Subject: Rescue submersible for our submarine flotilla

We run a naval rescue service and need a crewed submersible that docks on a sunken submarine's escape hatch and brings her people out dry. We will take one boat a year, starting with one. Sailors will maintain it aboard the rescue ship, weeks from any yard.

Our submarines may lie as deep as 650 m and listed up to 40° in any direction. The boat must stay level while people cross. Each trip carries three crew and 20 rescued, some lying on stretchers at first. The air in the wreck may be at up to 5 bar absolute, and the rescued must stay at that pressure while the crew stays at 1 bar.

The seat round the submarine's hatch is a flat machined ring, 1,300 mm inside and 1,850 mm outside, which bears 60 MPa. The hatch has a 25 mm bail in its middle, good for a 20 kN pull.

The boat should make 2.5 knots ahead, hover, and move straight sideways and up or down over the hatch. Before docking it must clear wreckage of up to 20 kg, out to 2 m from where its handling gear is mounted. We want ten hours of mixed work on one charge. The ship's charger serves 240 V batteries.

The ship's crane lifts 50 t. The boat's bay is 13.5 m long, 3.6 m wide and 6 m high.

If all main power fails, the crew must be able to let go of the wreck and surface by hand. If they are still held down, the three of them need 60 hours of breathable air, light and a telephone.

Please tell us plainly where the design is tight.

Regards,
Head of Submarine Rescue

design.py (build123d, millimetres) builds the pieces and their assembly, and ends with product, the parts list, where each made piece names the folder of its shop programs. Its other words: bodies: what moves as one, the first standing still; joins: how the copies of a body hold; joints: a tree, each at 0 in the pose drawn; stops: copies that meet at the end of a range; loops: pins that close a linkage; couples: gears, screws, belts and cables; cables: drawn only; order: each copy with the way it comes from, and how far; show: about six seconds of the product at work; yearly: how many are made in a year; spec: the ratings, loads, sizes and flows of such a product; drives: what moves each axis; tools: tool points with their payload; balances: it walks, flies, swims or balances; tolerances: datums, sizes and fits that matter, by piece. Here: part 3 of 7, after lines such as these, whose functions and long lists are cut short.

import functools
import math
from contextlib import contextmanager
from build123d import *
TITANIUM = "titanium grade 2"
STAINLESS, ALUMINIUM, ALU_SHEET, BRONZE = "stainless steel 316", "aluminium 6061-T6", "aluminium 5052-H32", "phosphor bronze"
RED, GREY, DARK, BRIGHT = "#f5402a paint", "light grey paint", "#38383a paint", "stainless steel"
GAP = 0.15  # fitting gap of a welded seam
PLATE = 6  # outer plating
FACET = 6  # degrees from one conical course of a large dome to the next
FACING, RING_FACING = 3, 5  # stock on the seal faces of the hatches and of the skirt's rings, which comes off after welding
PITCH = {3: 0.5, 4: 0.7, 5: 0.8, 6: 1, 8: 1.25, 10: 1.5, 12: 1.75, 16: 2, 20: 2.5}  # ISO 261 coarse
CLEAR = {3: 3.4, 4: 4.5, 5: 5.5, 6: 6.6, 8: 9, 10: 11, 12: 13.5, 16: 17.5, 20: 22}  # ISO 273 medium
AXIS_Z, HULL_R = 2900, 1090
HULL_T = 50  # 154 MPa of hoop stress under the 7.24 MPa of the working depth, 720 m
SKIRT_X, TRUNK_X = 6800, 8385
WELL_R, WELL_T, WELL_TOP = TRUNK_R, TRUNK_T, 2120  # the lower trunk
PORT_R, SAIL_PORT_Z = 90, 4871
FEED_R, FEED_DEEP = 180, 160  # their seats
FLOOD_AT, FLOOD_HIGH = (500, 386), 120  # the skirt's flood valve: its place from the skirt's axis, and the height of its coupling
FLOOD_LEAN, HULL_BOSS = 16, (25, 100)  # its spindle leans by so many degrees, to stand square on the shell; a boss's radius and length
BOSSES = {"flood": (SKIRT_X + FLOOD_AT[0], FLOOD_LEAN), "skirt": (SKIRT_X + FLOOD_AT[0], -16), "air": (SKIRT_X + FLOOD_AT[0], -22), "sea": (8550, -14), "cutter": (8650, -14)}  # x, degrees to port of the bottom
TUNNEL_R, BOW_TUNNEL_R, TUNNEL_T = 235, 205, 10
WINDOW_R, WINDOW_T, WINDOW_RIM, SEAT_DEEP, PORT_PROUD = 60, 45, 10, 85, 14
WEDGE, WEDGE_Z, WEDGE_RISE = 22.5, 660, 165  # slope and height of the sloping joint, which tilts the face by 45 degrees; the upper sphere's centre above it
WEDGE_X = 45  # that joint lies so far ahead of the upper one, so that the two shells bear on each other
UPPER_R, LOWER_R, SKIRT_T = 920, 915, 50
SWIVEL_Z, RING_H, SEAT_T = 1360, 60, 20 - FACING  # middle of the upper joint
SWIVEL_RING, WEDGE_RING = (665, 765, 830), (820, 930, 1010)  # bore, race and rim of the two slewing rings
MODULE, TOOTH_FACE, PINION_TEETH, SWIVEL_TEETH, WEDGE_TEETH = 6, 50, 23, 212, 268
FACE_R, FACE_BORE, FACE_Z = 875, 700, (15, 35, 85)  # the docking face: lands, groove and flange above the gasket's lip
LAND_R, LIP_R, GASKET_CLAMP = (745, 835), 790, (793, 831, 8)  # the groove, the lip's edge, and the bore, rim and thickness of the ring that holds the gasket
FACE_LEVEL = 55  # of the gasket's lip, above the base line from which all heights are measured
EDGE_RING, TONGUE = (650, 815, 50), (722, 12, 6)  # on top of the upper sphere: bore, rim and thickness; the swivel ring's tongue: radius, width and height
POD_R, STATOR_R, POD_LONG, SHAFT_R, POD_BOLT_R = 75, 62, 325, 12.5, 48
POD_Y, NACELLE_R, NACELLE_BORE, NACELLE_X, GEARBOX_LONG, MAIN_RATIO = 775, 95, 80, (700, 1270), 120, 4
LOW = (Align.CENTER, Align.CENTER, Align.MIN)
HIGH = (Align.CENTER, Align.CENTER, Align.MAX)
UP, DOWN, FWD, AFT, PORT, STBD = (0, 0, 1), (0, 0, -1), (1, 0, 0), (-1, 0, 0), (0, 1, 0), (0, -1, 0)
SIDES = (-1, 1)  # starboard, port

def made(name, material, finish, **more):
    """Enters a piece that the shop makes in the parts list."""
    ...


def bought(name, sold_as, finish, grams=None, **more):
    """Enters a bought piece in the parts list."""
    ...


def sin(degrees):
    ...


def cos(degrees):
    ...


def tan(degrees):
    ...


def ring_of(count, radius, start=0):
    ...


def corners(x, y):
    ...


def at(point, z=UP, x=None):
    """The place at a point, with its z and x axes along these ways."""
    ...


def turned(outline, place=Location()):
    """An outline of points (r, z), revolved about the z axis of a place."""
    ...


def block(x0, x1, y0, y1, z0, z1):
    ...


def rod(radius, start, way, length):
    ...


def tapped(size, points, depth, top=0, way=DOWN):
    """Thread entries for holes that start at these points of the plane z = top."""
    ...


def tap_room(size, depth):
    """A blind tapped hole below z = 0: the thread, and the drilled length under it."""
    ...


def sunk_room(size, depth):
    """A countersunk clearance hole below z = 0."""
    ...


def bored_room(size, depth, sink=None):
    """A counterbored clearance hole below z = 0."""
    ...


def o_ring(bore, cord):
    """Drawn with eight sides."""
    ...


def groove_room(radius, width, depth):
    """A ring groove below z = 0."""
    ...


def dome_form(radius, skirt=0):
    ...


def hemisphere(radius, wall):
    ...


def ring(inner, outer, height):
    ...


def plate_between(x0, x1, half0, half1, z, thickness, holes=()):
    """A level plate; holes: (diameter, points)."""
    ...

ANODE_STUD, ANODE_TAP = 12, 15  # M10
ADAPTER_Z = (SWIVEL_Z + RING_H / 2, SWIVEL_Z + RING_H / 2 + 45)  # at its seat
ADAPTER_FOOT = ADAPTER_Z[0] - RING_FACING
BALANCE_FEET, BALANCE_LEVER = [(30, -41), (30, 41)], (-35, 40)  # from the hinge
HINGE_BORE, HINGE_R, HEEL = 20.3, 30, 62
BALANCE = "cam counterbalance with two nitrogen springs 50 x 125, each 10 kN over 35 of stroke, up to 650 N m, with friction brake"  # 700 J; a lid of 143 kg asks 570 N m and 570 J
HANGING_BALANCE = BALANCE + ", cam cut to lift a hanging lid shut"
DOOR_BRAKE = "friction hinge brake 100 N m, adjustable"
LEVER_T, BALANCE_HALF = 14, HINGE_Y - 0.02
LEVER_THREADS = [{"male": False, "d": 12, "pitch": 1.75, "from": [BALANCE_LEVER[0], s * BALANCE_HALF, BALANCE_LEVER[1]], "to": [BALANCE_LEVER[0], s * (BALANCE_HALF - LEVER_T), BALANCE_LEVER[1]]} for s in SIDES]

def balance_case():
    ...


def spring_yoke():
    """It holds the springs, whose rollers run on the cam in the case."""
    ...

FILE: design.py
def balance_shaft(sprung):
    with BuildPart() as shaft:
        if sprung:
            add(spring_yoke())
        with BuildSketch(Plane.XZ.offset(BALANCE_HALF - LEVER_T), Plane.XZ.offset(-BALANCE_HALF)):
            Circle(20)
            SlotCenterPoint(Vector(BALANCE_LEVER) / 2, BALANCE_LEVER, 28)
        extrude(amount=LEVER_T, dir=STBD)
        with Locations(at((0, 0, 0), PORT)):
            Cylinder(16, 2 * BALANCE_HALF)
            Hole(HINGE_BORE / 2)
        add([rod(6, thread["from"], Vector(thread["to"]) - Vector(thread["from"]), LEVER_T + 3) for thread in LEVER_THREADS], mode=Mode.SUBTRACT)
    return shaft.part


@bought("Balance case", BALANCE, RED, 2700)
def make_balance_case():
    """For the top and the lower hatch: its cam lifts the lid open."""
    return balance_case()


@bought("Balance shaft", BALANCE, RED, 5600, threads=LEVER_THREADS)
def make_balance_shaft():
    return balance_shaft(True)


@bought("Hanging balance case", HANGING_BALANCE, RED, 2700)
def make_hanging_balance_case():
    """For the docking hatch, which its weight opens: the lid squeezes the springs as it sinks."""
    return balance_case()


@bought("Hanging balance shaft", HANGING_BALANCE, RED, 5600, threads=LEVER_THREADS)
def make_hanging_balance_shaft():
    return balance_shaft(True)


@bought("Door brake case", DOOR_BRAKE, RED, 2700)
def make_door_brake_case():
    """The bulkhead hatch swings on an upright hinge, and takes no springs: the brake holds it against heel and trim."""
    return balance_case()


@bought("Door brake shaft", DOOR_BRAKE, RED, 900, threads=LEVER_THREADS)
def make_door_brake_shaft():
    return balance_shaft(False)


PORT_SCREWS, PORT_GLAND = ring_of(8, 75, 22.5), (WINDOW_R + 2, 4)  # the rebate for the seal that holds near the surface


@made("Port seat", TITANIUM, GREY)
def make_port_seat():
    throat = WINDOW_R + WINDOW_RIM - WINDOW_T
    with BuildPart() as seat:
        add(turned([(WINDOW_R, -PORT_GLAND[1]), (PORT_GLAND[0], -PORT_GLAND[1]), (PORT_GLAND[0], 0), (PORT_R - 1, 0), (PORT_R, -1), (PORT_R, 1 - SEAT_DEEP), (PORT_R - 1, -SEAT_DEEP), (55, -SEAT_DEEP), (throat, -WINDOW_T - 10), (throat, -WINDOW_T), (WINDOW_R, -WINDOW_RIM)]))
        with Locations(*PORT_SCREWS):
            add(tap_room(8, 16), mode=Mode.SUBTRACT)
    return seat.part


@made("Port window", "acrylic", "clear")
def make_port_window():
    """A 90 degree frustum, which the sea presses into its seat."""
    return turned([(0, 0), (WINDOW_R - 0.4, 0), (WINDOW_R - 0.4, -WINDOW_RIM - 0.37), (WINDOW_R + WINDOW_RIM - WINDOW_T + 0.97, 1 - WINDOW_T), (0, 1 - WINDOW_T)])


@bought("Port seal", "O-ring 119.2 x 3 NBR", "black rubber", material="rubber NBR")
def make_port_seal():
    return o_ring(2 * WINDOW_R - 0.8, 3)


@made("Port ring", STAINLESS, BRIGHT)
def make_port_ring():
    with BuildPart() as keeper:
        add(ring(WINDOW_R - 8, PORT_R - 2, 8))
        with Locations(*PORT_SCREWS):
            Hole(CLEAR[8] / 2)
    return keeper.part


FEED_BORE, FEED_RIM, FEED_T, FEED_SPIGOT, FEED_SCREWS, FEED_GLANDS = 90, 125, 30, 22, ring_of(6, 110, 30), ring_of(6, 58)
FEED_INSIDE, FEED_OUTSIDE = [(FEED_BORE, -FEED_DEEP), (FEED_BORE, -4), (FEED_BORE + 1.5, 0)], [(FEED_R - 1, 0), (FEED_R, -1), (FEED_R, -FEED_DEEP)]


@made("Penetrator seat", TITANIUM, GREY)
def make_penetrator_seat():
    """A forged ring that stands equally far out of both faces of the shell, and makes good the plate that its bore takes away."""
    with BuildPart() as seat:
        add(turned([*FEED_INSIDE, *FEED_OUTSIDE]))
        with Locations(*FEED_SCREWS):
            add(tap_room(12, 26), mode=Mode.SUBTRACT)
    return seat.part


@made("Penetrator plate", TITANIUM, "titanium")
def make_penetrator_plate():
    r = FEED_BORE - 0.05
    with BuildPart() as plate:
        add(turned([(0, FEED_T), (FEED_RIM - 1, FEED_T), (FEED_RIM, FEED_T - 1), (FEED_RIM, 0), (r, 0), (r, -8), (r - 3.95, -8), (r - 3.95, -15), (r, -15), (r, 1 - FEED_SPIGOT), (r - 1, -FEED_SPIGOT), (0, -FEED_SPIGOT)]))
        with Locations(*FEED_SCREWS):
            Hole(CLEAR[12] / 2)
        with Locations(*FEED_GLANDS):
            Hole(10)  # M20
    return plate.part


@bought("Penetrator seal", "O-ring 172 x 5 NBR", "black rubber", material="rubber NBR")
def make_penetrator_seal():
    return o_ring(2 * FEED_BORE - 8, 5)


@bought("Penetrator", "pressure-proof penetrator M20 for cable or pipe, with face seal, for 1000 m", BRIGHT, 100, threads=[{"male": True, "d": 20, "pitch": 2.5, "from": [0, 0, 0], "to": [0, 0, -22]}])
def make_penetrator():
    with BuildPart() as gland:
        with BuildSketch():
            RegularPolygon(14, 6, major_radius=False)
        extrude(amount=12)
        Cylinder(11, 30, align=LOW)
        Cylinder(10, 22, align=HIGH)
        Hole(7.5)
    return gland.part


HULL_VALVE_LONG, HULL_VALVE_NECK = 110, 75
HULL_VALVE_SHANK = [{"male": True, "d": 20, "pitch": 2.5, "from": [0, 0, 0], "to": [0, 0, -22]}]


def hull_valve(long):
    """It shuts a pipe where it comes through the hull."""
    with BuildPart() as valve:
        with BuildSketch():
            RegularPolygon(14, 6, major_radius=False)
        extrude(amount=long)
        Cylinder(10, 22, align=HIGH)
        add(turned([(0, 0), (4, 0), (4, 20), (13, 20), (13, 26), (0, 26)], at((0, 0, long - 20), PORT)))
        Hole(7.5)
    return valve.part


@bought("Hull valve", "hull stop valve M20, 400 bar, with face seal", BRIGHT, 420, threads=HULL_VALVE_SHANK)
def make_hull_valve():
    return hull_valve(HULL_VALVE_LONG)


@bought("Long hull valve", "hull stop valve M20, 400 bar, long pattern, with face seal", BRIGHT, 720, threads=HULL_VALVE_SHANK)
def make_long_hull_valve():
    """On a penetrator plate; its knob stands clear of the seat's bore."""
    return hull_valve(HULL_VALVE_LONG + HULL_VALVE_NECK)


BOSS_TAP = 26  # M20


@made("Hull boss", TITANIUM, GREY)
def make_hull_boss():
    """It takes one pipe or spindle through the shell; z = 0 is its inner face."""
    (radius, long), core = HULL_BOSS, (20 - PITCH[20]) / 2
    return turned([(10, 0), (radius, 0), (radius, -long), (10, -long), (10, BOSS_TAP - long), (core, BOSS_TAP - long), (core, -BOSS_TAP), (10, -BOSS_TAP)])


BOSS_AT = {name: at(Vector(x, 0, AXIS_Z) + Vector(0, sin(turn), -cos(turn)) * (HULL_R - (HULL_T + HULL_BOSS[1]) / 2), (0, -sin(turn), cos(turn)), (0, cos(turn), sin(turn)))
           for name, (x, turn) in BOSSES.items()}


# ---------------------------------------------------------------- docking skirt: two wedges of a sphere on two slewing rings
SWIVEL_AT = Pos(SKIRT_X, 0, SWIVEL_Z)
WEDGE_AT = Pos(SKIRT_X + WEDGE_X, 0, WEDGE_Z) * Rot(0, -WEDGE, 0)
SEAT_TOP = -RING_H / 2 - 2  # in a joint's frame: the inner ring reaches 2 lower than the outer
THRUST_FACE = RING_H / 2 - 0.2  # its top; the sea closes this gap, so that its load passes from shell to shell and not through the race
FACE_GROOVE, SEAL_OUT, SEAL_IN = (7, 3.8), 12, -15  # for cords of 5, so far from the race: each lies between the sea and the holes that lead inside
WEDGE_FLANGE_T = 20
UPPER_CENTRE = Vector(SKIRT_X, 0, WEDGE_Z + WEDGE_RISE)
LOWER_CENTRE = (WEDGE_AT * Pos(0, 0, SEAT_TOP - SEAT_T)).position
RING_SCREWS = 16


def race_screws(size, outer):
    return ring_of(RING_SCREWS, (size[1] + size[2]) / 2 if outer else size[0] + 25, 180 / RING_SCREWS)


def outer_race(size):
    _, race, rim = size
    h = RING_H / 2
    with BuildPart() as ring_body:
        add(turned([(race, h), (rim, h), (rim, -h), (race, -h), (race, -8), (race + 8, -8), (race + 8, 8), (race, 8)]))
        add(Pos(0, 0, h) * groove_room(race + SEAL_OUT, *FACE_GROOVE), mode=Mode.SUBTRACT)
        with Locations(*[(x, y, h) for x, y in race_screws(size, 1)]):
            Cylinder(6, 26, align=HIGH, mode=Mode.SUBTRACT)
    return ring_body.part


def flank(teeth, radius, thickness):
    """Half the angle that an involute tooth takes at this radius, in degrees."""
    pitch = MODULE * teeth / 2
    involute = lambda r: (lambda a: math.tan(a) - a)(math.acos(min(pitch * cos(20) / r, 1)))
    return math.degrees(thickness / (2 * pitch) + involute(pitch) - involute(radius))


def inner_race(size, teeth, tongue=None):
    """Toothed inside, with gaps on -x and -y; each flank is drawn as two flats."""
    bore, race, top, pitch = size[0], size[1] - 0.08, THRUST_FACE, MODULE * teeth / 2
    radii = (pitch - 0.85 * MODULE, pitch, pitch + 1.25 * MODULE)
    gap = [(r, s * flank(teeth, r, math.pi * MODULE / 2 + 0.5)) for s in SIDES for r in radii[::-s]]
    with BuildPart() as ring_body:
        add(turned([(bore, top), (race, top), (race, 7.95), (race + 8, 7.95), (race + 8, -7.95), (race, -7.95), (race, SEAT_TOP), (bore, SEAT_TOP)]))
        add(Pos(0, 0, SEAT_TOP + FACE_GROOVE[1]) * groove_room(size[1] + SEAL_IN, *FACE_GROOVE), mode=Mode.SUBTRACT)
        if tongue:
            add(Pos(0, 0, SEAT_TOP) * groove_room(*tongue))
        with Locations(*[(x, y, top) for x, y in race_screws(size, 0)]):
            add(bored_room(12, RING_H + 2, 18), mode=Mode.SUBTRACT)
        with BuildSketch(Plane.XY.offset(SEAT_TOP)):
            Circle(bore + 1)
            Polygon(*[polar(r, a + 360 * k / teeth) for k in range(teeth) for r, a in gap], align=None, mode=Mode.SUBTRACT)
        extrude(amount=TOOTH_FACE)
    return ring_body.part


SWIVEL_BEARING, WEDGE_BEARING = (f"four-point slewing bearing {2 * r[0]} x {2 * r[2]} x {RING_H}, stainless, with two 80 bar seals, a 25 MN thrust face "
                                 f"and {teeth} inside teeth of module {MODULE}, {TOOTH_FACE} wide, cut and induction-hardened to 52 HRC"
                                 for r, teeth in ((SWIVEL_RING, SWIVEL_TEETH), (WEDGE_RING, WEDGE_TEETH)))


@bought("Swivel outer ring", SWIVEL_BEARING, "grey steel", 148000, threads=tapped(12, race_screws(SWIVEL_RING, 1), 26, RING_H / 2))
def make_swivel_outer_ring():
    return outer_race(SWIVEL_RING)


@bought("Swivel inner ring", SWIVEL_BEARING, "grey steel", 267500)
def make_swivel_inner_ring():
    return inner_race(SWIVEL_RING, SWIVEL_TEETH, TONGUE)


@bought("Wedge outer ring", WEDGE_BEARING, "grey steel", 228000, threads=tapped(12, race_screws(WEDGE_RING, 1), 26, RING_H / 2))
def make_wedge_outer_ring():
    return outer_race(WEDGE_RING)


@bought("Wedge inner ring", WEDGE_BEARING, "grey steel", 326500)
def make_wedge_inner_ring():
    return inner_race(WEDGE_RING, WEDGE_TEETH)


@bought("Swivel upper seal", "O-ring 1549 x 5 NBR", "black rubber", material="rubber NBR")
def make_swivel_upper_seal():
    return o_ring(2 * (SWIVEL_RING[1] + SEAL_OUT) - 5, 5)


@bought("Swivel lower seal", "O-ring 1495 x 5 NBR", "black rubber", material="rubber NBR")
def make_swivel_lower_seal():
    return o_ring(2 * (SWIVEL_RING[1] + SEAL_IN) - 5, 5)


@bought("Wedge upper seal", "O-ring 1879 x 5 NBR", "black rubber", material="rubber NBR")
def make_wedge_upper_seal():
    return o_ring(2 * (WEDGE_RING[1] + SEAL_OUT) - 5, 5)


@bought("Wedge lower seal", "O-ring 1825 x 5 NBR", "black rubber", material="rubber NBR")
def make_wedge_lower_seal():
    return o_ring(2 * (WEDGE_RING[1] + SEAL_IN) - 5, 5)


def ring_seat(size, bore, rim):
    """A wedge's upper flange, tapped M12 for the slewing bearing's inner ring."""
    return ring_plate(bore, rim, SEAT_TOP - SEAT_T, SEAT_T, [(12, race_screws(size, 0))])


TONGUE_GROOVE = (TONGUE[0], TONGUE[1] + 0.2, TONGUE[2] + 0.5)


@made("Swivel seat", TITANIUM, RED)
def make_swivel_seat():
    """The slewing ring's tongue stands in its groove, so that the sealed face cannot slip and the screws take no shear."""
    with BuildPart() as flange:
        add(ring_seat(SWIVEL_RING, EDGE_RING[0], SWIVEL_RING[2] - 40))
        add(Pos(0, 0, SEAT_TOP) * groove_room(*TONGUE_GROOVE), mode=Mode.SUBTRACT)
    return flange.part


EDGE_FOOT = SEAT_TOP - SEAT_T - EDGE_RING[2] - 0.05


@made("Edge ring", TITANIUM, RED)
def make_edge_ring():
    """It takes the upper sphere's inward thrust. Docked at 720 m, it and the seat carry 96 MPa, and shrink by 0.5 as one with the slewing ring."""
    return ring_plate(*EDGE_RING[:2], EDGE_FOOT, EDGE_RING[2], [(CLEAR[12], race_screws(SWIVEL_RING, 0))])


@made("Wedge seat", TITANIUM, RED)
def make_wedge_seat():
    return ring_seat(WEDGE_RING, *WEDGE_RING[:2])


PINION_WIDE, PINION_SCREWS, PINION_BACKLASH = TOOTH_FACE + 6, ring_of(4, 19, 45), 0.2
PINION_WEB, PINION_RECESS, PINION_BORE, PINION_LEAD = 24, 33, 8, 2  # the web under its screws, the radii of their recess and of its bore, and its chamfers
PINION_TOP = SEAT_TOP + (TOOTH_FACE + PINION_WIDE) / 2
SWIVEL_PINION, WEDGE_PINION = (-MODULE * (teeth - PINION_TEETH) / 2 for teeth in (SWIVEL_TEETH, WEDGE_TEETH))

# Four dowels, not the screws, carry the torque at each flange of a drive. The drive is bought without their holes: its mate is screwed on,
# and guides drill and reamer into it. The two are marked as a pair and parted, and the dowels are set in the drive with retaining compound
DRIVE_DOWEL = {8: (30, 16), 10: (35, 20)}  # by diameter: the length, and how much of it sits in the drive
PINION_DOWELS = ring_of(4, 19)


def dowel_seats(d, points, face):
    return [Solid.make_cylinder(d / 2, DRIVE_DOWEL[d][1], Plane(face * Pos(x, y, -DRIVE_DOWEL[d][1]))) for x, y in points]


def drive_dowel(d):
    r, long = d / 2 - 0.01, DRIVE_DOWEL[d][0]
    return turned([(0, 0), (r - 0.5, 0), (r, 1.5), (r, long - 1.5), (r - 0.5, long), (0, long)])


@bought("Drive dowel 8", "dowel pin ISO 2338, 8 h8 x 30, A4", BRIGHT, 12, material=STAINLESS)
def make_drive_dowel_8():
    return drive_dowel(8)


@bought("Drive dowel 10", "dowel pin ISO 2338, 10 h8 x 35, A4", BRIGHT, 22, material=STAINLESS)
def make_drive_dowel_10():
    return drive_dowel(10)


def pinion_blank():
    tip, floor = MODULE * (PINION_TEETH / 2 + 1), PINION_WIDE - PINION_WEB
    return turned([(PINION_RECESS, 0), (tip - PINION_LEAD, 0), (tip, PINION_LEAD), (tip, PINION_WIDE - PINION_LEAD), (tip - PINION_LEAD, PINION_WIDE),
                   (PINION_BORE, PINION_WIDE), (PINION_BORE, floor), (PINION_RECESS - PINION_LEAD, floor), (PINION_RECESS, floor - PINION_LEAD)])


@made("Pinion", "stainless steel 17-4PH", BRIGHT)
def make_pinion():
    """From bar aged to H1075, with nitrided teeth. The mesh is packed with sea-water-proof open-gear grease, which is renewed on deck through the skirt's mouth."""
    pitch = MODULE * PINION_TEETH / 2
    root, base, tip = pitch - 1.25 * MODULE, pitch * cos(20), pitch + MODULE
    side = [(r, flank(PINION_TEETH, r, math.pi * MODULE / 2 - PINION_BACKLASH)) for r in (base + (tip - base) * (k / 5) ** 1.5 for k in range(6))]
    fillet_line = [side[0], *((root + rise, side[0][1] + wider) for rise, wider in ((2.6, 0.15), (1.15, 0.65), (0.27, 1.45), (0, 2.4)))]  # as the hob leaves it
    point = lambda r, a: (r * cos(a), r * sin(a))
    with BuildPart() as pinion:
        with BuildSketch():
            with BuildLine():
                for turn in (360 * k / PINION_TEETH for k in range(PINION_TEETH)):
                    for s in SIDES:
                        Spline(*[point(r, turn + s * a) for r, a in side])
                        Spline(*[point(r, turn + s * a) for r, a in fillet_line])
                    ThreePointArc(*[point(tip, turn + s * side[-1][1]) for s in (-1, 0, 1)])
                    ThreePointArc(*[point(root, turn + a) for a in (fillet_line[-1][1], 180 / PINION_TEETH, 360 / PINION_TEETH - fillet_line[-1][1])])
            make_face()
        extrude(amount=PINION_WIDE)
        add(pinion_blank(), mode=Mode.INTERSECT)
        with Locations(*PINION_SCREWS):
            Hole(CLEAR[8] / 2)
        with Locations(*PINION_DOWELS):
            Hole(4)
    return pinion.part


SLEW_MOTOR, SLEW_FEET, SLEW_HOLE = "hydraulic motor 400 N m, 30 rpm, with spring brake, absolute encoder and 80 bar shaft seal", corners(45, 72), 116
SLEW_SEAL_R = 68
SLEW_REACH = ADAPTER_Z[1] - SWIVEL_Z - PINION_TOP  # from its flange to the end of its shaft


@bought("Slew motor", SLEW_MOTOR, DARK, 24000)
def make_slew_motor():
    with BuildPart() as motor:
        with BuildSketch():
            RectangleRounded(160, 180, 15)
        extrude(amount=16)
        add(turned([(0, 0), (56, 0), (56, 150), (60, 150), (60, 210), (40, 215), (40, 250), (0, 250)]))
        Cylinder(57.8, 15, align=HIGH)
        Cylinder(30.05, 160, mode=Mode.SUBTRACT)
        add(Pos(0, 0, 3) * groove_room(SLEW_SEAL_R, 5.5, 3), mode=Mode.SUBTRACT)
        with Locations(*SLEW_FEET):
            Hole(CLEAR[12] / 2)
    return motor.part


@bought("Slew shaft", SLEW_MOTOR, BRIGHT, 2900, threads=tapped(8, PINION_SCREWS, 20, -SLEW_REACH, UP))
def make_slew_shaft():
    with BuildPart() as shaft:
        add(turned([(0, 79.9), (30, 79.9), (30, -SLEW_REACH), (7.95, -SLEW_REACH), (7.95, -SLEW_REACH - 10), (0, -SLEW_REACH - 10)]))
        with Locations(*[(x, y, -SLEW_REACH) for x, y in PINION_SCREWS]):
            Cylinder(4, 20, align=LOW, mode=Mode.SUBTRACT)
        add(dowel_seats(8, PINION_DOWELS, at((0, 0, -SLEW_REACH), DOWN)), mode=Mode.SUBTRACT)
    return shaft.part


@bought("Motor seal", "O-ring 132 x 4 NBR", "black rubber", material="rubber NBR")
def make_motor_seal():
    return o_ring(2 * SLEW_SEAL_R - 4, 4)


def ring_plate(bore, rim, z, thickness, holes=(), lobes=()):
    """holes: (diameter, points); lobes: (x, y, length, breadth) of pads that reach into the bore."""
    with BuildPart() as plate:
        with BuildSketch(Plane.XY.offset(z)):
            Circle(rim)
            Circle(bore, mode=Mode.SUBTRACT)
            for x, y, length, breadth in lobes:
                with Locations((x, y)):
                    RectangleRounded(length, breadth, 25)
            for d, points in holes:
                with Locations(*points):
                    Circle(d / 2, mode=Mode.SUBTRACT)
        extrude(amount=thickness)
    return plate.part


def polar(radius, turn):
    return (radius * cos(turn), radius * sin(turn))


TRAY_Z, TRAY_R, TRAY_HIGH, TRAY_HOLE = 1120, 560, 60, (745, -72, 130)  # the hose tray: its top, its bore, its rim; radius, bearing and diameter of its outlet
DRAIN_D, VALVE_THREAD, VALVE_LONG = 34, (36, 2), 90  # DN 25
DRAIN_DROP, HOSE_DROP, CUTTER_DROP = (TRAY_R + PLATE + DRAIN_D / 2 + 2, -54), (612, -66), (624, -36)  # radius and bearing at which the three lines come down into it
SKIRT_GLANDS, SKIRT_CAMERA = [polar(*HOSE_DROP), (0, 528), polar(*CUTTER_DROP), (FLOOD_AT[0], -286)], polar(520, 72)  # hoses, camera, rope cutter, gauge
SKIRT_VALVES = [polar(*DRAIN_DROP), FLOOD_AT]
ADAPTER_SEAT = SWIVEL_RING[0] - 5


@made("Skirt adapter", TITANIUM, RED)
def make_skirt_adapter():
    """The tapped holes of motor and camera are blind: the sea stands on this plate."""
    foot, rim = ADAPTER_FOOT - SWIVEL_Z, SWIVEL_RING[2] + 5
    holes = [(CLEAR[12], race_screws(SWIVEL_RING, 1)), (20, SKIRT_GLANDS), (VALVE_THREAD[0], SKIRT_VALVES), (SLEW_HOLE, [(SWIVEL_PINION, 0)])]
    with BuildPart() as plate:
        add(ring_plate(WELL_R - WELL_T, rim, foot, ADAPTER_Z[1] - ADAPTER_FOOT, holes))
        add(ring_plate(ADAPTER_SEAT, rim + 1, foot, RING_FACING), mode=Mode.SUBTRACT)
        with Locations(*[(SWIVEL_PINION + x, y, ADAPTER_Z[1] - SWIVEL_Z) for x, y in SLEW_FEET], at((*SKIRT_CAMERA, foot), DOWN)):
            add(tap_room(12, 22), mode=Mode.SUBTRACT)
    return plate.part


VALVE_SHANK = [{"male": True, "d": VALVE_THREAD[0], "pitch": VALVE_THREAD[1], "from": [0, 0, 0], "to": [0, 0, -22]}]


def skirt_valve():
    """A valve's body, which screws into the adapter and seals on its face."""
    with BuildPart() as body:
        with BuildSketch():
            RegularPolygon(25, 6, major_radius=False)
        extrude(amount=18)
        Cylinder(24, VALVE_LONG, align=LOW)
        Cylinder(VALVE_THREAD[0] / 2, 22, align=HIGH)
    return body.part


@bought("Drain check valve", "spring-loaded non-return valve DN 25, 100 bar, M36 x 2, with face seal and hose union", BRIGHT, 1100, threads=VALVE_SHANK)
def make_drain_check_valve():
    """On top of the adapter: if the pump's hose fails, the sea shuts it."""
    with BuildPart() as valve:
        add(skirt_valve())
        Hole(12.5)
    return valve.part


@bought("Drain stop valve", "ball valve DN 25, 100 bar, M36 x 2, with face seal, hand lever and hose union", BRIGHT, 1300, threads=VALVE_SHANK)
def make_drain_stop_valve():
    """Under the adapter, at hand beside the docking hatch."""
    with BuildPart() as valve:
        add(skirt_valve())
        add([rod(7, (0, 0, 50), FWD, 38), block(32, 38, -9, 9, 50, 160)])
        Hole(12.5)
    return valve.part


SPINDLE_BLADE = (8, 45)  # across the flats of the spindle's end, and their length; the valve's fork rises over them


@bought("Flood valve", "angle ball valve DN 25, 100 bar, M36 x 2, with face seal, sea strainer and jointed fork coupling", BRIGHT, 1600, threads=VALVE_SHANK)
def make_flood_valve():
    """At the skirt's roof. Open, it lets the air out in a minute as the boat dives, or the sea in so that it can undock; it is shut for pumping out."""
    coupling = at((0, 0, FLOOD_HIGH), (0, -sin(FLOOD_LEAN), cos(FLOOD_LEAN)))
    with BuildPart() as valve:
        add(skirt_valve())
        add(rod(18, (0, 0, 55), FWD, 60))
        with Locations(coupling):
            Cylinder(13, 80)
            Box(SPINDLE_BLADE[0] + 0.5, 26, 40, align=LOW, mode=Mode.SUBTRACT)
        add([rod(12.5, (0, 0, -22), UP, 92), rod(12, (0, 0, 55), FWD, 60)], mode=Mode.SUBTRACT)
    return valve.part


SPINDLE_REACH = round((BOSS_AT["flood"].position.Z - ADAPTER_Z[1] - FLOOD_HIGH) / cos(FLOOD_LEAN)) - 10  # it slides in the coupling as the hull shrinks


@bought("Flood spindle", "through-hull valve spindle 12 x 750, with M20 gland, thrust collar and hand wheel, for 1000 m", BRIGHT, 1400, threads=[{"male": True, "d": 20, "pitch": 2.5, "from": [0, 0, 0], "to": [0, 0, -22]}])
def make_flood_spindle():
    """It works the flood valve by hand from the rescue room."""
    top = 750 - SPINDLE_REACH
    with BuildPart() as spindle:
        with BuildSketch():
            RegularPolygon(15, 6, major_radius=False)
        extrude(amount=35)
        add(turned([(0, -SPINDLE_REACH), (6, -SPINDLE_REACH), (6, -22), (10, -22), (10, 1), (6, 1), (6, top), (0, top)]))
        with Locations(*[(0, s * SPINDLE_BLADE[0], -SPINDLE_REACH) for s in SIDES]):
            Box(12, SPINDLE_BLADE[0], SPINDLE_BLADE[1], align=LOW, mode=Mode.SUBTRACT)
        with BuildSketch(Plane.XY.offset(top)):
            Circle(60)
            Circle(46, mode=Mode.SUBTRACT)
            with PolarLocations(0, 2, angular_range=180):
                Rectangle(100, 14)
        extrude(amount=-12)
    return spindle.part


RIBS, RIB_T, RIB_HIGH, RIB_R, COLLAR_R, COLLAR_T = 12, 35, 300, 775, 500, 50  # each rib is two plates
RIB_RELIEF = 4  # clears the collar's corner, and is filled by the weld
RIB_EDGE = ((RIB_R, 100), (635, 170), (558, 305))  # an arc that passes under the ballast capsules


@made("Adapter rib", TITANIUM, GREY)
def make_adapter_rib():
    """When docked, each pair carries 1.1 MN from the slewing ring to the well and its collar, at 110 MPa through its section and 175 at its edge."""
    with BuildPart() as rib:
        with BuildSketch(Plane.XZ):
            with BuildLine():
                ThreePointArc(*RIB_EDGE)
                Polyline(RIB_EDGE[-1], (COLLAR_R + 35, RIB_HIGH + COLLAR_T), (COLLAR_R + GAP, RIB_HIGH + COLLAR_T), (COLLAR_R + GAP, RIB_HIGH), (WELL_R + GAP, RIB_HIGH), (WELL_R + GAP, 0), (RIB_R, 0), RIB_EDGE[0])
            make_face()
            with Locations((COLLAR_R, RIB_HIGH)):
                Circle(RIB_RELIEF, mode=Mode.SUBTRACT)
        extrude(amount=RIB_T / 2, both=True)
    return rib.part


@made("Well collar", TITANIUM, GREY)
def make_well_collar():
    return ring(WELL_R + GAP, COLLAR_R, COLLAR_T)


WEDGE_BORE = 760


@made("Wedge flange", TITANIUM, RED)
def make_wedge_flange():
    """The upper wedge's lower flange, with a pad to starboard for the lower joint's motor."""
    holes = [(CLEAR[12], race_screws(WEDGE_RING, 1)), (12, [(v, WEDGE_PINION + u) for u, v in SLEW_FEET]), (SLEW_HOLE, [(0, WEDGE_PINION)])]
    return ring_plate(WEDGE_BORE, WEDGE_RING[2] + 3, RING_H / 2, WEDGE_FLANGE_T, holes, [(0, WEDGE_PINION - 10, 220, 200)])


PAD_T = ADAPTER_Z[1] - ADAPTER_Z[0] - WEDGE_FLANGE_T


@made("Motor pad", TITANIUM, RED)
def make_motor_pad():
    """Lets one motor serve both joints."""
    with BuildPart() as pad:
        with BuildSketch():
            RectangleRounded(160, 190, 15)
            Circle(SLEW_HOLE / 2, mode=Mode.SUBTRACT)
            with Locations(*SLEW_FEET):
                Circle(CLEAR[12] / 2, mode=Mode.SUBTRACT)
        extrude(amount=PAD_T)
    return pad.part


@functools.cache
def wedge_form(centre, radius, side):
    with BuildPart() as form:
        with Locations(at(centre, (0, side, 0))):
            add(dome_form(radius, 10))
    return form.part


def wedge_half(centre, radius, side, top, foot):
    with BuildPart() as half:
        with Locations(at(centre, (0, side, 0))):
            add(hemisphere(radius, SKIRT_T))
        split(bisect_by=top, keep=Keep.BOTTOM)
        split(bisect_by=foot)
    return half.part


def upper_wedge(side):
    return wedge_half(UPPER_CENTRE, UPPER_R, side, Plane(SWIVEL_AT).offset(EDGE_FOOT - 0.05), Plane(WEDGE_AT).offset(RING_H / 2 + WEDGE_FLANGE_T + 0.05))


def lower_wedge(side):
    return wedge_half(LOWER_CENTRE, LOWER_R, side, Plane(WEDGE_AT).offset(SEAT_TOP - SEAT_T - GAP), Plane.XY.offset(FACE_LEVEL + FACE_Z[2] + 0.05))


@made("Upper wedge stbd", TITANIUM, RED)
def make_upper_wedge_stbd():
    return upper_wedge(-1)


@made("Upper wedge port", TITANIUM, RED)
def make_upper_wedge_port():
    return upper_wedge(1)


@made("Lower wedge stbd", TITANIUM, RED)
def make_lower_wedge_stbd():
    return lower_wedge(-1)


@made("Lower wedge port", TITANIUM, RED)
def make_lower_wedge_port():
    return lower_wedge(1)


GASKET_SCREWS, GASKET_FOOT = ring_of(32, sum(GASKET_CLAMP[:2]) / 2), 5  # its foot, as squeezed


@made("Docking flange", TITANIUM, RED)
def make_docking_flange():
    with BuildPart() as flange:
        add(ring_plate(FACE_BORE, FACE_R, FACE_Z[1], FACE_Z[2] - FACE_Z[1]))
        with Locations(*[at((x, y, FACE_Z[1]), DOWN) for x, y in GASKET_SCREWS]):
            add(tap_room(8, 20), mode=Mode.SUBTRACT)
    return flange.part


@made("Outer land", TITANIUM, RED)
def make_outer_land():
    """The two lands make the gasket's groove, and carry the sea's load on to the seat."""
    return ring_plate(LAND_R[1], FACE_R, FACE_Z[0], FACE_Z[1] - FACE_Z[0])


@made("Inner land", TITANIUM, RED)
def make_inner_land():
    return ring_plate(FACE_BORE, LAND_R[0], FACE_Z[0], FACE_Z[1] - FACE_Z[0])


@bought("Face gasket", "lip seal profile 86 x 35, EPDM 50 Shore, extruded, vulcanised endless and punched", "black rubber", material="rubber EPDM")
def make_face_gasket():
    """Its soft lip stands 15 proud of the lands and makes the first seal under a few hundred newtons; the sea then presses it on the seat, and its heel against the inner land."""
    heel, rim, (land, floor, _) = LAND_R[0] + 0.05, GASKET_CLAMP[1], FACE_Z
    web, foot = LAND_R[0] + 10, floor - GASKET_FOOT - 0.6
    with BuildPart() as gasket:
        add(turned([(heel, floor), (rim, floor), (rim, foot), (web, foot), (web, land + 3), (LIP_R, 3), (LIP_R - 1, 0), (web, land - 3), (heel + 3, land - 3), (heel, land)]))
        with Locations(*GASKET_SCREWS):
            Hole(CLEAR[8] / 2, 2 * floor)
    return gasket.part


@made("Gasket clamp", TITANIUM, "titanium")
def make_gasket_clamp():
    with BuildPart() as clamp:
        add(ring_plate(*GASKET_CLAMP[:2], -GASKET_CLAMP[2], GASKET_CLAMP[2]))
        with Locations(*GASKET_SCREWS):
            add(sunk_room(8, GASKET_CLAMP[2]), mode=Mode.SUBTRACT)
    return clamp.part


UPPER_IN = (UPPER_R - SKIRT_T) * cos(FACET / 2)


@made("Hose tray", TITANIUM, GREY)
def make_hose_tray():
    """The lines that cross the swivel lie in it in a loop, which rolls along as the skirt turns, clear of the hatch and the way down."""
    rim = math.sqrt(UPPER_IN**2 - (TRAY_Z - UPPER_CENTRE.Z) ** 2)
    return ring_plate(TRAY_R, rim, -PLATE, PLATE, [(TRAY_HOLE[2], [polar(*TRAY_HOLE[:2])])])


@made("Tray rim", TITANIUM, GREY)
def make_tray_rim():
    return ring(TRAY_R, TRAY_R + PLATE, TRAY_HIGH)


# The hatch swings clear over the boom; when the skirt is dry, two bolts let it be laid aside.
WINCH, WINCH_Z, ROPE_R, ROPE, ROPE_D = "haul-down winch 18 kN with hydraulic motor and brake, 8 mm HMPE rope, whose end runs free of the drum", 110, 79, 3000, 8
WINCH_X, WINCH_FEET, BED_Z, BED_T, BED_X = 6110, corners(125, 45), 540, 20, (6040, 6178)
BOOM, BOOM_Z, BOOM_X, BOOM_BORE = (60, 120, 10), 435, (6160, 6790), 20.5  # box tube; 100 MPa under the rope's 18 kN
SHEAVE_R, ROPE_HOLE, BELL = 43, 25, (42, 20, 6)  # the bell's radius, height and throat
ROPE_X = (WINCH_X + ROPE_R, 6560)  # where it enters the boom, and where it runs through the cutter
BOOM_BOLTS, CUTTER_SCREWS = (ROPE_X[0] + SHEAVE_R, 6400, BOOM_X[1] - 40), [(-30, 0), (30, 0)]
BELL_AT = WEDGE_AT * Pos(0, 0, SEAT_TOP - SEAT_T - 118)
HEAD_SHEAVE, BOOM_CHEEK_T = (BELL_AT * Pos(-SHEAVE_R, 0, 50)).position, 12
BRACKET_Y, BRACKET_T = BOOM[0] / 2 + 0.2, 20


@made("Boom bracket", TITANIUM, GREY)
def make_boom_bracket():
    """It stands on the wedge flange, and is welded to the shell."""
    low, high, end = BOOM_Z - BOOM[1] / 2, BOOM_Z + BOOM[1] / 2, BOOM_BOLTS[1] + 40
    lip, heel = ((WEDGE_AT * Pos(x, 0, RING_H / 2 + WEDGE_FLANGE_T + GAP)).position for x in (2 - WEDGE_BORE, -WEDGE_RING[1]))
    shell = UPPER_R - SKIRT_T - (BRACKET_Y + BRACKET_T) * tan(FACET / 2) * 1.05
    with BuildPart() as bracket:
        with BuildSketch(Plane.XZ):
            Polygon((heel.X, heel.Z), (lip.X, lip.Z), (BOOM_X[0], low), (end, low), (end, high), (BOOM_BOLTS[0], high), (BED_X[1], BED_Z), (heel.X - 100, BED_Z), align=None)
            with Locations((UPPER_CENTRE.X, UPPER_CENTRE.Z)):
                Circle(shell, mode=Mode.INTERSECT)
            with Locations(*[(x, BOOM_Z) for x in BOOM_BOLTS[:2]]):
                Circle(BOOM_BORE / 2, mode=Mode.SUBTRACT)
        extrude(amount=BRACKET_T)
    return bracket.part


@made("Winch bed", TITANIUM, GREY)
def make_winch_bed():
    return plate_between(*BED_X, 150, 150, BED_Z, BED_T, [(12, [(WINCH_X + v, u) for u, v in WINCH_FEET])])


@made("Rope boom", TITANIUM, GREY)
def make_rope_boom():
    wide, deep, wall_t = BOOM
    with BuildPart() as boom:
        with BuildSketch(Plane.YZ.offset(BOOM_X[0])):
            RectangleRounded(wide, deep, wall_t + 2)
            RectangleRounded(wide - 2 * wall_t, deep - 2 * wall_t, 2, mode=Mode.SUBTRACT)
        extrude(amount=BOOM_X[1] - BOOM_X[0])
        with Locations(*[at((x, 0, 0), PORT) for x in BOOM_BOLTS]):
            Hole(BOOM_BORE / 2)
        add([rod(ROPE_HOLE / 2, (x, 0, 0), way, deep) for x, way in zip(ROPE_X, (UP, DOWN))], mode=Mode.SUBTRACT)
        add([rod(4, (ROPE_X[1] + x, y, 0), DOWN, deep) for x, y in CUTTER_SCREWS], mode=Mode.SUBTRACT)  # M8
    return boom.part


@made("Boom cheek", TITANIUM, GREY)
def make_boom_cheek():
    """Two of them lift the head sheave and the bell as high as the hatch's swing allows."""
    low, high, root, head = BOOM_Z - BOOM[1] / 2 + 12, BOOM_Z + BOOM[1] / 2 - 12, BOOM_X[1] - 120, HEAD_SHEAVE
    aft, fwd = ((BELL_AT * Pos(s * (BELL[0] + 3), 0, 0.05)).position for s in SIDES)
    with BuildPart() as plate:
        with BuildSketch(Plane.XZ):
            Polygon((root, low), (BOOM_X[1], low), (aft.X, aft.Z), (fwd.X, fwd.Z), (head.X + 20, head.Z + 33), (BOOM_X[1], head.Z + 33), (root, high), align=None)
            with Locations((BOOM_BOLTS[2], BOOM_Z), (head.X, head.Z)):
                Circle(BOOM_BORE / 2, mode=Mode.SUBTRACT)
        extrude(amount=BOOM_CHEEK_T / 2, both=True)
    return plate.part


@made("Rope bell", TITANIUM, GREY)
def make_rope_bell():
    """It looks along the sloping joint's axis, so the rope leans 22.5 degrees in its mouth."""
    r, high, throat = BELL
    neck = ROPE_HOLE / 2 - 0.1
    return turned([(throat, 10), (neck, 10), (neck, 0), (r, 0), (r, -high), (throat + 18, -high), (throat + 7, 8 - high), (throat + 2, 15 - high), (throat + 0.4, 0), (throat, 0)])


def sheave(hub):
    floor, rim = SHEAVE_R - ROPE_D / 2, SHEAVE_R + 5
    half = [(10.05, hub / 2), (20, hub / 2), (22, 10), (rim, 10), (rim, 7), (SHEAVE_R - 1, 4.5), (floor, 2)]
    return turned([*half, *[(r, -z) for r, z in half[::-1]]])


@bought("Sheave", "rope sheave 96 x 39.6 for 8 mm rope, bore 20, stainless with bronze bush, 40 kN", BRIGHT, 1050)
def make_sheave():
    return sheave(BOOM[0] - 2 * BOOM[2] - 0.4)


@bought("Head sheave", "rope sheave 96 x 59.6 for 8 mm rope, bore 20, stainless with bronze bush, 40 kN", BRIGHT, 1200)
def make_head_sheave():
    return sheave(BOOM[0] - 0.4)


CUTTER_LONG = 90


@bought("Rope cutter", "hydraulic guillotine for rope to 10 mm, 15 kN at 300 bar, with spring return, for 1000 m", BRIGHT, 900)
def make_rope_cutter():
    """The rope is reeved through its nose, inside the boom; the hand pump in the control room cuts the boat free without any power."""
    with BuildPart() as cutter:
        Box(80, 36, 10, align=LOW)
        Cylinder(20, CUTTER_LONG, align=LOW)
        Cylinder(ROPE_HOLE / 2 - 0.1, 34, align=HIGH)
        with Locations(at((0, 0, SHEAVE_R - BOOM[1] / 2), FWD)):
            Hole(ROPE_D / 2 + 2)
        with Locations(*CUTTER_SCREWS):
            Hole(CLEAR[8] / 2)
    return cutter.part


@bought("Winch frame", WINCH, DARK, 14000)
def make_winch_frame():
    with BuildPart() as frame:
        Box(290, 130, 14, align=LOW)
        with Locations((-85, 0, 0), (85, 0, 0)):
            Box(30, 130, WINCH_Z + 50, align=LOW)
        with Locations(at((100, 0, WINCH_Z), FWD)):
            Cylinder(28, 80, align=LOW)
        with Locations(at((0, 0, WINCH_Z), FWD)):
            Cylinder(20.05, 196, mode=Mode.SUBTRACT)
        with Locations(*WINCH_FEET):
            Hole(CLEAR[12] / 2)
    return frame.part


@bought("Winch drum", WINCH, BRIGHT, 16000)
def make_winch_drum():
    half = [(20, 97.9), (20, 69.9), (90, 69.9), (90, 62), (75, 62)]
    return turned([(0, 97.9), *half, *[(r, -z) for r, z in half[::-1]], (0, -97.9)])


@bought("Grab", "self-latching grapnel 20 kN with guide funnel and sprung jaw, stainless", BRIGHT, 2600)
def make_grab():
    """Let down on the bail of the submarine's hatch under the skirt's camera, it snaps shut by its weight; it is opened by hand in the dry skirt, or left behind when the rope is cut."""
    with BuildPart() as grab:
        add(turned([(0, 0), (10, 0), (32, -15), (32, -60), (85, -125), (80, -125), (26, -62), (26, -35), (0, -35)]))
        add(block(-40, 40, -15, 15, -130, -35), mode=Mode.SUBTRACT)  # the bail's way
        add(rod(7, (0, -28, -56), PORT, 56))  # the jaw
    return grab.part


# ---------------------------------------------------------------- motor pod of all six thrusters, oil filled
CAP_T, SPIGOT = 25, 25
STACK = (-225, -65)
POD_SCREWS, POD_BOLTS, POD_GLAND, POD_ANODE = ring_of(6, POD_R - 7), ring_of(4, POD_BOLT_R, 45), (0, 42), (-38, 0)
GLAND_THREAD, GLAND_TAP, GLAND_WAY = (32, 1.5), 17, 22
OIL_PLUGS = [at((0, s * POD_R, z), (0, s, 0)) for s, z in ((1, -56), (-1, -258))]  # one fills it, and the higher one bleeds it
THRUST_WIDE, THRUST_FRONT = 23.8, -18
THRUST_BACK = THRUST_FRONT - THRUST_WIDE
BORE_CLIP, SHAFT_CLIP = (32.5, 2, 2.15), (14.3, 1.5, 1.6)  # DIN 472 62 and DIN 471 30: the groove's radius, the clip's thickness, the groove's width
HUB_Z, KEY, KEYWAY = (30, 92), (8, 7, 40), 3.3  # DIN 6885 key in a shaft of 25
MAIN_SHAFT_R, MAIN_KEY = 20, (12, 8, 56)  # and in a shaft of 40
REAR_FACE = CAP_T - POD_LONG
SHAFT_GRIP, SEAT_GRIP, STATOR_GRIP = 0.006, 0.006, 0.045  # on the radius: k5 journals, M7 seats, and the stator's shrink fit


def sealed_spigot(z, way):
    """The outline of a cap's spigot and its O-ring groove, from the cap's shoulder at z."""
    r = STATOR_R - 0.03
    return [(radius, z + way * k) for radius, k in ((r, 0), (r, 10), (STATOR_R - 2.4, 10), (STATOR_R - 2.4, 14), (r, 14), (r, SPIGOT - 1), (r - 1, SPIGOT))]


@made("Pod housing", ALUMINIUM, RED)
def make_pod_housing():
    with BuildPart() as housing:
        add(turned([(STATOR_R + 0.8, -CAP_T), (POD_R, -CAP_T), (POD_R, REAR_FACE), (STATOR_R + 0.8, REAR_FACE), (STATOR_R, REAR_FACE + 2), (STATOR_R, REAR_FACE + 30),
                    (STATOR_R - 3, REAR_FACE + 30), (STATOR_R - 3, STACK[0]), (STATOR_R - STATOR_GRIP, STACK[0]), (STATOR_R - STATOR_GRIP, STACK[1] + 2), (STATOR_R, STACK[1] + 3), (STATOR_R, -CAP_T - 2)]))
        with Locations(*[at((x, y, z), way) for x, y in POD_SCREWS for z, way in ((-CAP_T, UP), (REAR_FACE, DOWN))]):
            add(tap_room(5, 13), mode=Mode.SUBTRACT)
        with Locations(*OIL_PLUGS):
            Cylinder(5, 20, align=HIGH, mode=Mode.SUBTRACT)  # M10
    return housing.part


@made("Pod front cap", ALUMINIUM, RED)
def make_pod_front_cap():
    foot = -CAP_T - SPIGOT
    with BuildPart() as cap:
        add(turned([(24, 0), (POD_R, 0), (POD_R, -CAP_T), *sealed_spigot(-CAP_T, -1), (31.5, foot), (31 - SEAT_GRIP, foot + 0.5), (31 - SEAT_GRIP, THRUST_FRONT), (22, THRUST_FRONT), (22, -10), (23.5, -10), (23.5, -1)]))
        with Locations((0, 0, THRUST_BACK)):
            Cylinder(BORE_CLIP[0], BORE_CLIP[2], align=HIGH, mode=Mode.SUBTRACT)
        with Locations(*POD_SCREWS):
            add(sunk_room(5, CAP_T), mode=Mode.SUBTRACT)
        with Locations(*POD_BOLTS):
            add(tap_room(8, 18), mode=Mode.SUBTRACT)
    return cap.part


REAR_BEARING, WAVE_HIGH, REAR_SEAT = REAR_FACE + SPIGOT - 15, 2.4, 26.01  # the rear bearing floats in a G6 seat, on a wave spring
WIRE_WAY = Vector(0, -50, REAR_FACE + SPIGOT), Vector(0, -20, REAR_BEARING - 17), 6  # for the resolver's leads: from, to, diameter


@made("Pod rear cap", ALUMINIUM, RED)
def make_pod_rear_cap():
    top, floor, (start, end, d), (size, pitch) = REAR_FACE + SPIGOT, REAR_BEARING - WAVE_HIGH, WIRE_WAY, GLAND_THREAD
    core, drilled = (size - pitch) / 2, -GLAND_TAP - 3 * pitch
    with BuildPart() as cap:
        add(turned([(0, -POD_LONG), (POD_R, -POD_LONG), (POD_R, REAR_FACE), *sealed_spigot(REAR_FACE, 1), (26.5, top), (REAR_SEAT, top - 0.5), (REAR_SEAT, floor),
                    (22.02, floor), (22.02, REAR_BEARING - 22), (18, REAR_BEARING - 22), (18, REAR_BEARING - 27), (0, REAR_BEARING - 27)]))
        with Locations(*[at((x, y, -POD_LONG), DOWN) for x, y in POD_SCREWS]):
            add(sunk_room(5, CAP_T), mode=Mode.SUBTRACT)
        with Locations(at((*POD_GLAND, -POD_LONG), DOWN)):
            add(turned([(0, 0), (size / 2, 0), (size / 2, -GLAND_TAP), (core, -GLAND_TAP), (core, drilled), (0, drilled)]), mode=Mode.SUBTRACT)
            Hole(GLAND_WAY / 2)
        with Locations(at((*POD_ANODE, -POD_LONG), DOWN)):
            add(tap_room(10, ANODE_TAP), mode=Mode.SUBTRACT)
        add(rod(d / 2, start + (start - end).normalized() * d, end - start, (end - start).length + d), mode=Mode.SUBTRACT)
    return cap.part


@bought("Pod gland", "fitting M32 x 1.5 for oil-filled cable hose, bore 24, open to the oil, with face seal", BRIGHT, 160,
        threads=[{"male": True, "d": GLAND_THREAD[0], "pitch": GLAND_THREAD[1], "from": [0, 0, 0], "to": [0, 0, -14]}])
def make_pod_gland():
    """Through it the drive box's compensator keeps the pod's oil 0.7 bar above the sea."""
    with BuildPart() as gland:
        with BuildSketch():
            RegularPolygon(18, 6, major_radius=False)
        extrude(amount=12)
        Cylinder(16, 30, align=LOW)
        Cylinder(GLAND_THREAD[0] / 2, 14, align=HIGH)
        Hole(12)
    return gland.part

@bought("Oil plug", "socket plug M10 x 8, with thread sealant, A4", BRIGHT, 4, threads=[{"male": True, "d": 10, "pitch": 1.5, "from": [0, 0, 0], "to": [0, 0, -8]}])
def make_oil_plug():
    with BuildPart() as plug:
        Cylinder(5, 8, align=HIGH)
        with BuildSketch():
            RegularPolygon(2.5, 6, major_radius=False)
        extrude(amount=-4, mode=Mode.SUBTRACT)
    return plug.part


KEY_Z, KEY_SEAT = sum(HUB_Z) / 2, KEY[0] - 0.03  # P9


@made("Pod shaft", STAINLESS, BRIGHT)
def make_pod_shaft():
    end, tail, r = HUB_Z[1] - 2, REAR_BEARING - 22, SHAFT_R - 0.02
    with BuildPart() as shaft:
        add(turned([(0, end), (r - 1, end), (r, end - 1), (r, HUB_Z[0]), (14.5, HUB_Z[0]), (15 + SHAFT_GRIP, HUB_Z[0] - 1.5), (15 + SHAFT_GRIP, THRUST_BACK), (19, THRUST_BACK), (19, -56), (23, -56), (23, STACK[1]), (20.04, STACK[1]),
                    (20.04, STACK[0] - 4), (19, STACK[0] - 7), (16, STACK[0] - 7), (16, REAR_BEARING + 15), (12.5 + SHAFT_GRIP, REAR_BEARING + 15), (12.5 + SHAFT_GRIP, REAR_BEARING - 1), (12, REAR_BEARING - 2),
                    (12, REAR_BEARING - 4), (7.48, REAR_BEARING - 4), (7.48, tail + 0.5), (7, tail), (0, tail)]))
        with Locations((0, 0, THRUST_FRONT + SHAFT_CLIP[2])):
            add(groove_room(SHAFT_CLIP[0] + 1, 2, SHAFT_CLIP[2]), mode=Mode.SUBTRACT)
        with Locations((0, 0, end)):
            add(tap_room(10, 22), mode=Mode.SUBTRACT)
        with BuildSketch(Plane.YZ.offset(SHAFT_R - 4)):
            with Locations((0, KEY_Z)):
                SlotCenterToCenter(KEY[2] - KEY[0], KEY_SEAT, rotation=90)
        extrude(amount=6, mode=Mode.SUBTRACT)
    return shaft.part


POD_MOTOR = "frameless brushless motor 124 x 160, 240 V, 55 N m, 1800 rpm, oil cooled"


@bought("Stator", POD_MOTOR, "copper", 9500)
def make_stator():
    a, b = STACK
    return turned([(38, a), (41, a), (41, a - 16), (56, a - 16), (56, a), (STATOR_R, a), (STATOR_R, b), (56, b), (56, b + 12), (41, b + 12), (41, b), (38, b)])


@bought("Rotor", POD_MOTOR, "blackened steel", 3700)
def make_rotor():
    return turned([(20, STACK[0]), (37.2, STACK[0]), (37.2, STACK[1]), (20, STACK[1])])


THRUST_BEARING, RESOLVER = "double-row angular contact bearing 3206, 30 x 62 x 23.8", "frameless resolver 44 x 18, bore 15"


@bought("Thrust inner ring", THRUST_BEARING, "steel", 110)
def make_thrust_inner_ring():
    return ring(15, 20.95, THRUST_WIDE)


@bought("Thrust outer ring", THRUST_BEARING, "steel", 180)
def make_thrust_outer_ring():
    return ring(21, 31, THRUST_WIDE)


def circlip(body, centre, lugs, eye):
    """Its ring is drawn of even width, simplified. body: inner radius, outer radius, thickness; lugs: length, gap; eye: a plier hole's diameter."""
    (inner, outer, thickness), (long, gap) = body, lugs
    with BuildPart() as clip:
        with BuildSketch():
            Circle(outer)
            Circle(inner, mode=Mode.SUBTRACT)
            with PolarLocations(centre, 1, -90):
                Rectangle(long, gap + 4 * eye)
                with Locations(*[(0, s * (gap / 2 + eye)) for s in SIDES]):
                    Circle(eye / 2, mode=Mode.SUBTRACT)
                Rectangle(outer, gap, mode=Mode.SUBTRACT)
        extrude(amount=thickness)
    return clip.part


@bought("Bore circlip", "bore circlip DIN 472 62 x 2, groove 65 x 2.15", "blackened steel", 11, material="spring steel")
def make_bore_circlip():
    groove, thickness, _ = BORE_CLIP
    return circlip((groove - 4.5, groove, thickness), groove - 4.7, (5.2, 8.1), 2.5)


@bought("Shaft circlip", "shaft circlip DIN 471 30 x 1.5, groove 28.6 x 1.6", "blackened steel", 3, material="spring steel")
def make_shaft_circlip():
    groove, thickness, _ = SHAFT_CLIP
    return circlip((groove, groove + 3, thickness), groove + 2.3, (4.4, 4.2), 2)


@bought("Wave spring", "wave spring washer for bearing 6205, 51.6 x 43.5 x 0.6, 100 N", "steel", 3, material="spring steel", flexible=True)
def make_wave_spring():
    """Three waves, drawn at their working height; free, it stands 4.8 high."""
    sheet = 0.6
    wave = lambda d: Edge.make_spline([(*polar(d / 2, turn), (WAVE_HIGH - sheet) * (1 + cos(3 * turn)) / 2) for turn in range(0, 360, 10)], periodic=True)
    with BuildPart() as washer:
        extrude(Face.make_surface_from_curves(wave(43.5), wave(51.6)), amount=sheet, dir=UP)
    return washer.part


BALL_BEARING = "deep-groove ball bearing 6205, 25 x 52 x 15"


@bought("Rear inner ring", BALL_BEARING, "steel", 68)
def make_rear_inner_ring():
    """With its row of balls, drawn as a ridge."""
    return turned([(12.5, 0), (16.8, 0), (16.8, 4), (21, 4), (21, 11), (16.8, 11), (16.8, 15), (12.5, 15)])


@bought("Rear outer ring", BALL_BEARING, "steel", 60)
def make_rear_outer_ring():
    return turned([(16.85, 0), (26, 0), (26, 15), (16.85, 15), (16.85, 11.05), (21.05, 11.05), (21.05, 3.95), (16.85, 3.95)])


@bought("Resolver rotor", RESOLVER, "steel", 40)
def make_resolver_rotor():
    return ring(7.5, 11.6, 18)


@bought("Resolver stator", RESOLVER, "copper", 110)
def make_resolver_stator():
    return ring(13, 22, 18)


@bought("Shaft seal", "rotary shaft seal 30 x 47 x 10, two lips, FKM", "black rubber", 20, material="rubber FKM")
def make_shaft_seal():
    return turned([(15, 0), (17, 0), (17, 7), (21, 7), (21, 0), (23.5, 0), (23.5, 10), (15, 10)])


@bought("Pod seal", "O-ring 119.2 x 3 NBR", "black rubber", material="rubber NBR")
def make_pod_seal():
    return o_ring(2 * STATOR_R - 4.8, 3)


def parallel_key(radius, size, sunk):
    with BuildPart() as key:
        with BuildSketch(Plane.YZ.offset(radius - sunk)):
            SlotOverall(size[2], size[0], rotation=90)
        extrude(amount=size[1])
    return key.part


@bought("Key", "parallel key DIN 6885 A 8 x 7 x 40", BRIGHT, 17)
def make_key():
    return parallel_key(SHAFT_R, KEY, 4)


@bought("Hub washer", "large washer 10.5 x 52 x 4, A4", BRIGHT, 64)
def make_hub_washer():
    return ring(5.25, 26, 4)


def keyway(z0, z1, radius=SHAFT_R, key=KEY):
    return block(0, radius + KEYWAY, -key[0] / 2 - 0.01, key[0] / 2 + 0.01, z0, z1)


HUB_R, BLADES = 40, 4
# Blades: radius, half width, half rise, thickness
# A main one, of 460 pitch, gives 2.2 kN at 450 rpm against the hull's 3.4 kN at 3.2 knots; a tunnel's gives 1.1 kN at 620 rpm,
# and the bow's smaller one 1 kN at 800 rpm.
# A main blade thickens all the way from its tip to the hub, which feeds it as it freezes.
MAIN_BLADE = ((34, 28, 22, 22), (120, 45, 25, 14), (210, 72, 25, 10), (290, 84, 21, 6.5), (335, 40, 8.7, 4))
TUNNEL_BLADE = ((34, 28, 22, 10), (90, 46, 24, 8), (150, 62, 21, 6), (192, 58, 16, 5), (207, 32, 8, 4))
BOW_BLADE = ((34, 28, 22, 10), (80, 42, 22, 8), (130, 54, 18, 6), (166, 50, 14, 5), (179, 28, 7, 4))


def blade_section(r, half, rise, thickness):
    """Its corners, the lower ones first."""
    middle = sum(HUB_Z) / 2 - HUB_Z[0]
    return [Vector(r, u * half, middle + u * rise + v * thickness) for u, v in ((-1, -0.2), (0, -0.7), (1, -0.2), (1, 0.2), (0, 0.7), (-1, 0.2))]


def propeller_blank(rows):
    blade = Solid.make_loft([Wire.make_polygon(blade_section(*row)) for row in rows], ruled=True)
    with BuildPart() as screw:
        Cylinder(HUB_R + 8, HUB_Z[1] - HUB_Z[0], align=LOW)
        with PolarLocations(0, BLADES):
            add(blade)
    return screw.part


def propeller(rows, bore, key):
    with BuildPart() as screw:
        add(propeller_blank(rows))
        Hole(bore)
        add(keyway(0, HUB_Z[1], bore, key), mode=Mode.SUBTRACT)
    return screw.part


@made("Main propeller", BRONZE, "bronze")
def make_main_propeller():
    return propeller(MAIN_BLADE, MAIN_SHAFT_R, MAIN_KEY)


@made("Tunnel propeller", BRONZE, "bronze")
def make_tunnel_propeller():
    return propeller(TUNNEL_BLADE, SHAFT_R, KEY)


@made("Bow propeller", BRONZE, "bronze")
def make_bow_propeller():
    return propeller(BOW_BLADE, SHAFT_R, KEY)


SPIDER_T = 20


def pod_spider(tunnel_r):
    """Carries a pod in the middle of its tunnel, and keeps its shaft seal in."""
    with BuildPart() as spider:
        with BuildSketch():
            Circle(POD_R)
            with PolarLocations(0, 3):
                Rectangle(tunnel_r, 36, align=(Align.MIN, Align.CENTER))
            Circle(tunnel_r - TUNNEL_T - GAP, mode=Mode.INTERSECT)
            Circle(20, mode=Mode.SUBTRACT)
        extrude(amount=SPIDER_T)
        with Locations(*[(x, y, SPIDER_T) for x, y in POD_BOLTS]):
            add(sunk_room(8, SPIDER_T), mode=Mode.SUBTRACT)
    return spider.part


@made("Pod spider", TITANIUM, RED)
def make_pod_spider():
    return pod_spider(TUNNEL_R)


@made("Bow spider", TITANIUM, RED)
def make_bow_spider():
    return pod_spider(BOW_TUNNEL_R)


# ---------------------------------------------------------------- main propulsors: gearbox, nacelle, stern planes and steering ducts
GEARBOX = f"planetary gearbox {MAIN_RATIO}:1, 300 N m, with thrust bearings and face seal, its input open to the motor's oil"
GEARBOX_SEAL_R, GEARBOX_GROOVE = 36.5, (4, 2.3)
NACELLE_SCREWS, GEARBOX_FLANGE = ring_of(6, NACELLE_R - 8, 30), 20
MAIN_SHIFT = 185  # the main propeller stands so much further out than a tunnel's


@bought("Gearbox case", GEARBOX, RED, 11000)
def make_gearbox_case():
    """It runs in its pod's compensated oil, so its seal sees no sea pressure: the main pods have no shaft seal, and an O-ring shuts the flange."""
    face = GEARBOX_LONG - GEARBOX_FLANGE
    with BuildPart() as case:
        add(turned([(30, 0), (POD_R, 0), (POD_R, face - 10), (NACELLE_R - 15.3, face - 10), (NACELLE_R - 15.3, face), (NACELLE_R, face), (NACELLE_R, GEARBOX_LONG), (25.05, GEARBOX_LONG),
                    (25.05, 110), (30.05, 110), (30.05, 20), (30, 20)]))
        add(Pos(0, 0, GEARBOX_GROOVE[1]) * groove_room(GEARBOX_SEAL_R, *GEARBOX_GROOVE), mode=Mode.SUBTRACT)
        with Locations(*[(x, y, GEARBOX_LONG) for x, y in POD_BOLTS]):
            add(bored_room(8, GEARBOX_LONG, 34), mode=Mode.SUBTRACT)
        with Locations(*NACELLE_SCREWS):
            Hole(CLEAR[8] / 2)
    return case.part


@bought("Gearbox seal", "O-ring 70 x 3 NBR", "black rubber", material="rubber NBR")
def make_gearbox_seal():
    return o_ring(2 * GEARBOX_SEAL_R - 3, 3)


@bought("Gearbox sun", GEARBOX, "steel", 900)
def make_gearbox_sun():
    with BuildPart() as sun:
        add(turned([(SHAFT_R, HUB_Z[0]), (30, HUB_Z[0]), (30, 96), (0, 96), (0, 92), (SHAFT_R, 92)]))
        add(keyway(HUB_Z[0], 92), mode=Mode.SUBTRACT)
    return sun.part


@bought("Gearbox output", GEARBOX, BRIGHT, 2550, threads=tapped(10, [(0, 0)], 22, HUB_Z[1] - 2 + MAIN_SHIFT))
def make_gearbox_output():
    end, r = HUB_Z[1] - 2 + MAIN_SHIFT, MAIN_SHAFT_R - 0.02
    with BuildPart() as output:
        add(turned([(0, 96.1), (30, 96.1), (30, 109.95), (25, 109.95), (25, HUB_Z[0] + MAIN_SHIFT), (r, HUB_Z[0] + MAIN_SHIFT), (r, end), (5, end), (5, end - 22), (0, end - 22)]))
        with Locations((0, 0, KEY_Z + MAIN_SHIFT - 1)):
            add(parallel_key(MAIN_SHAFT_R, MAIN_KEY, 5))
    return output.part
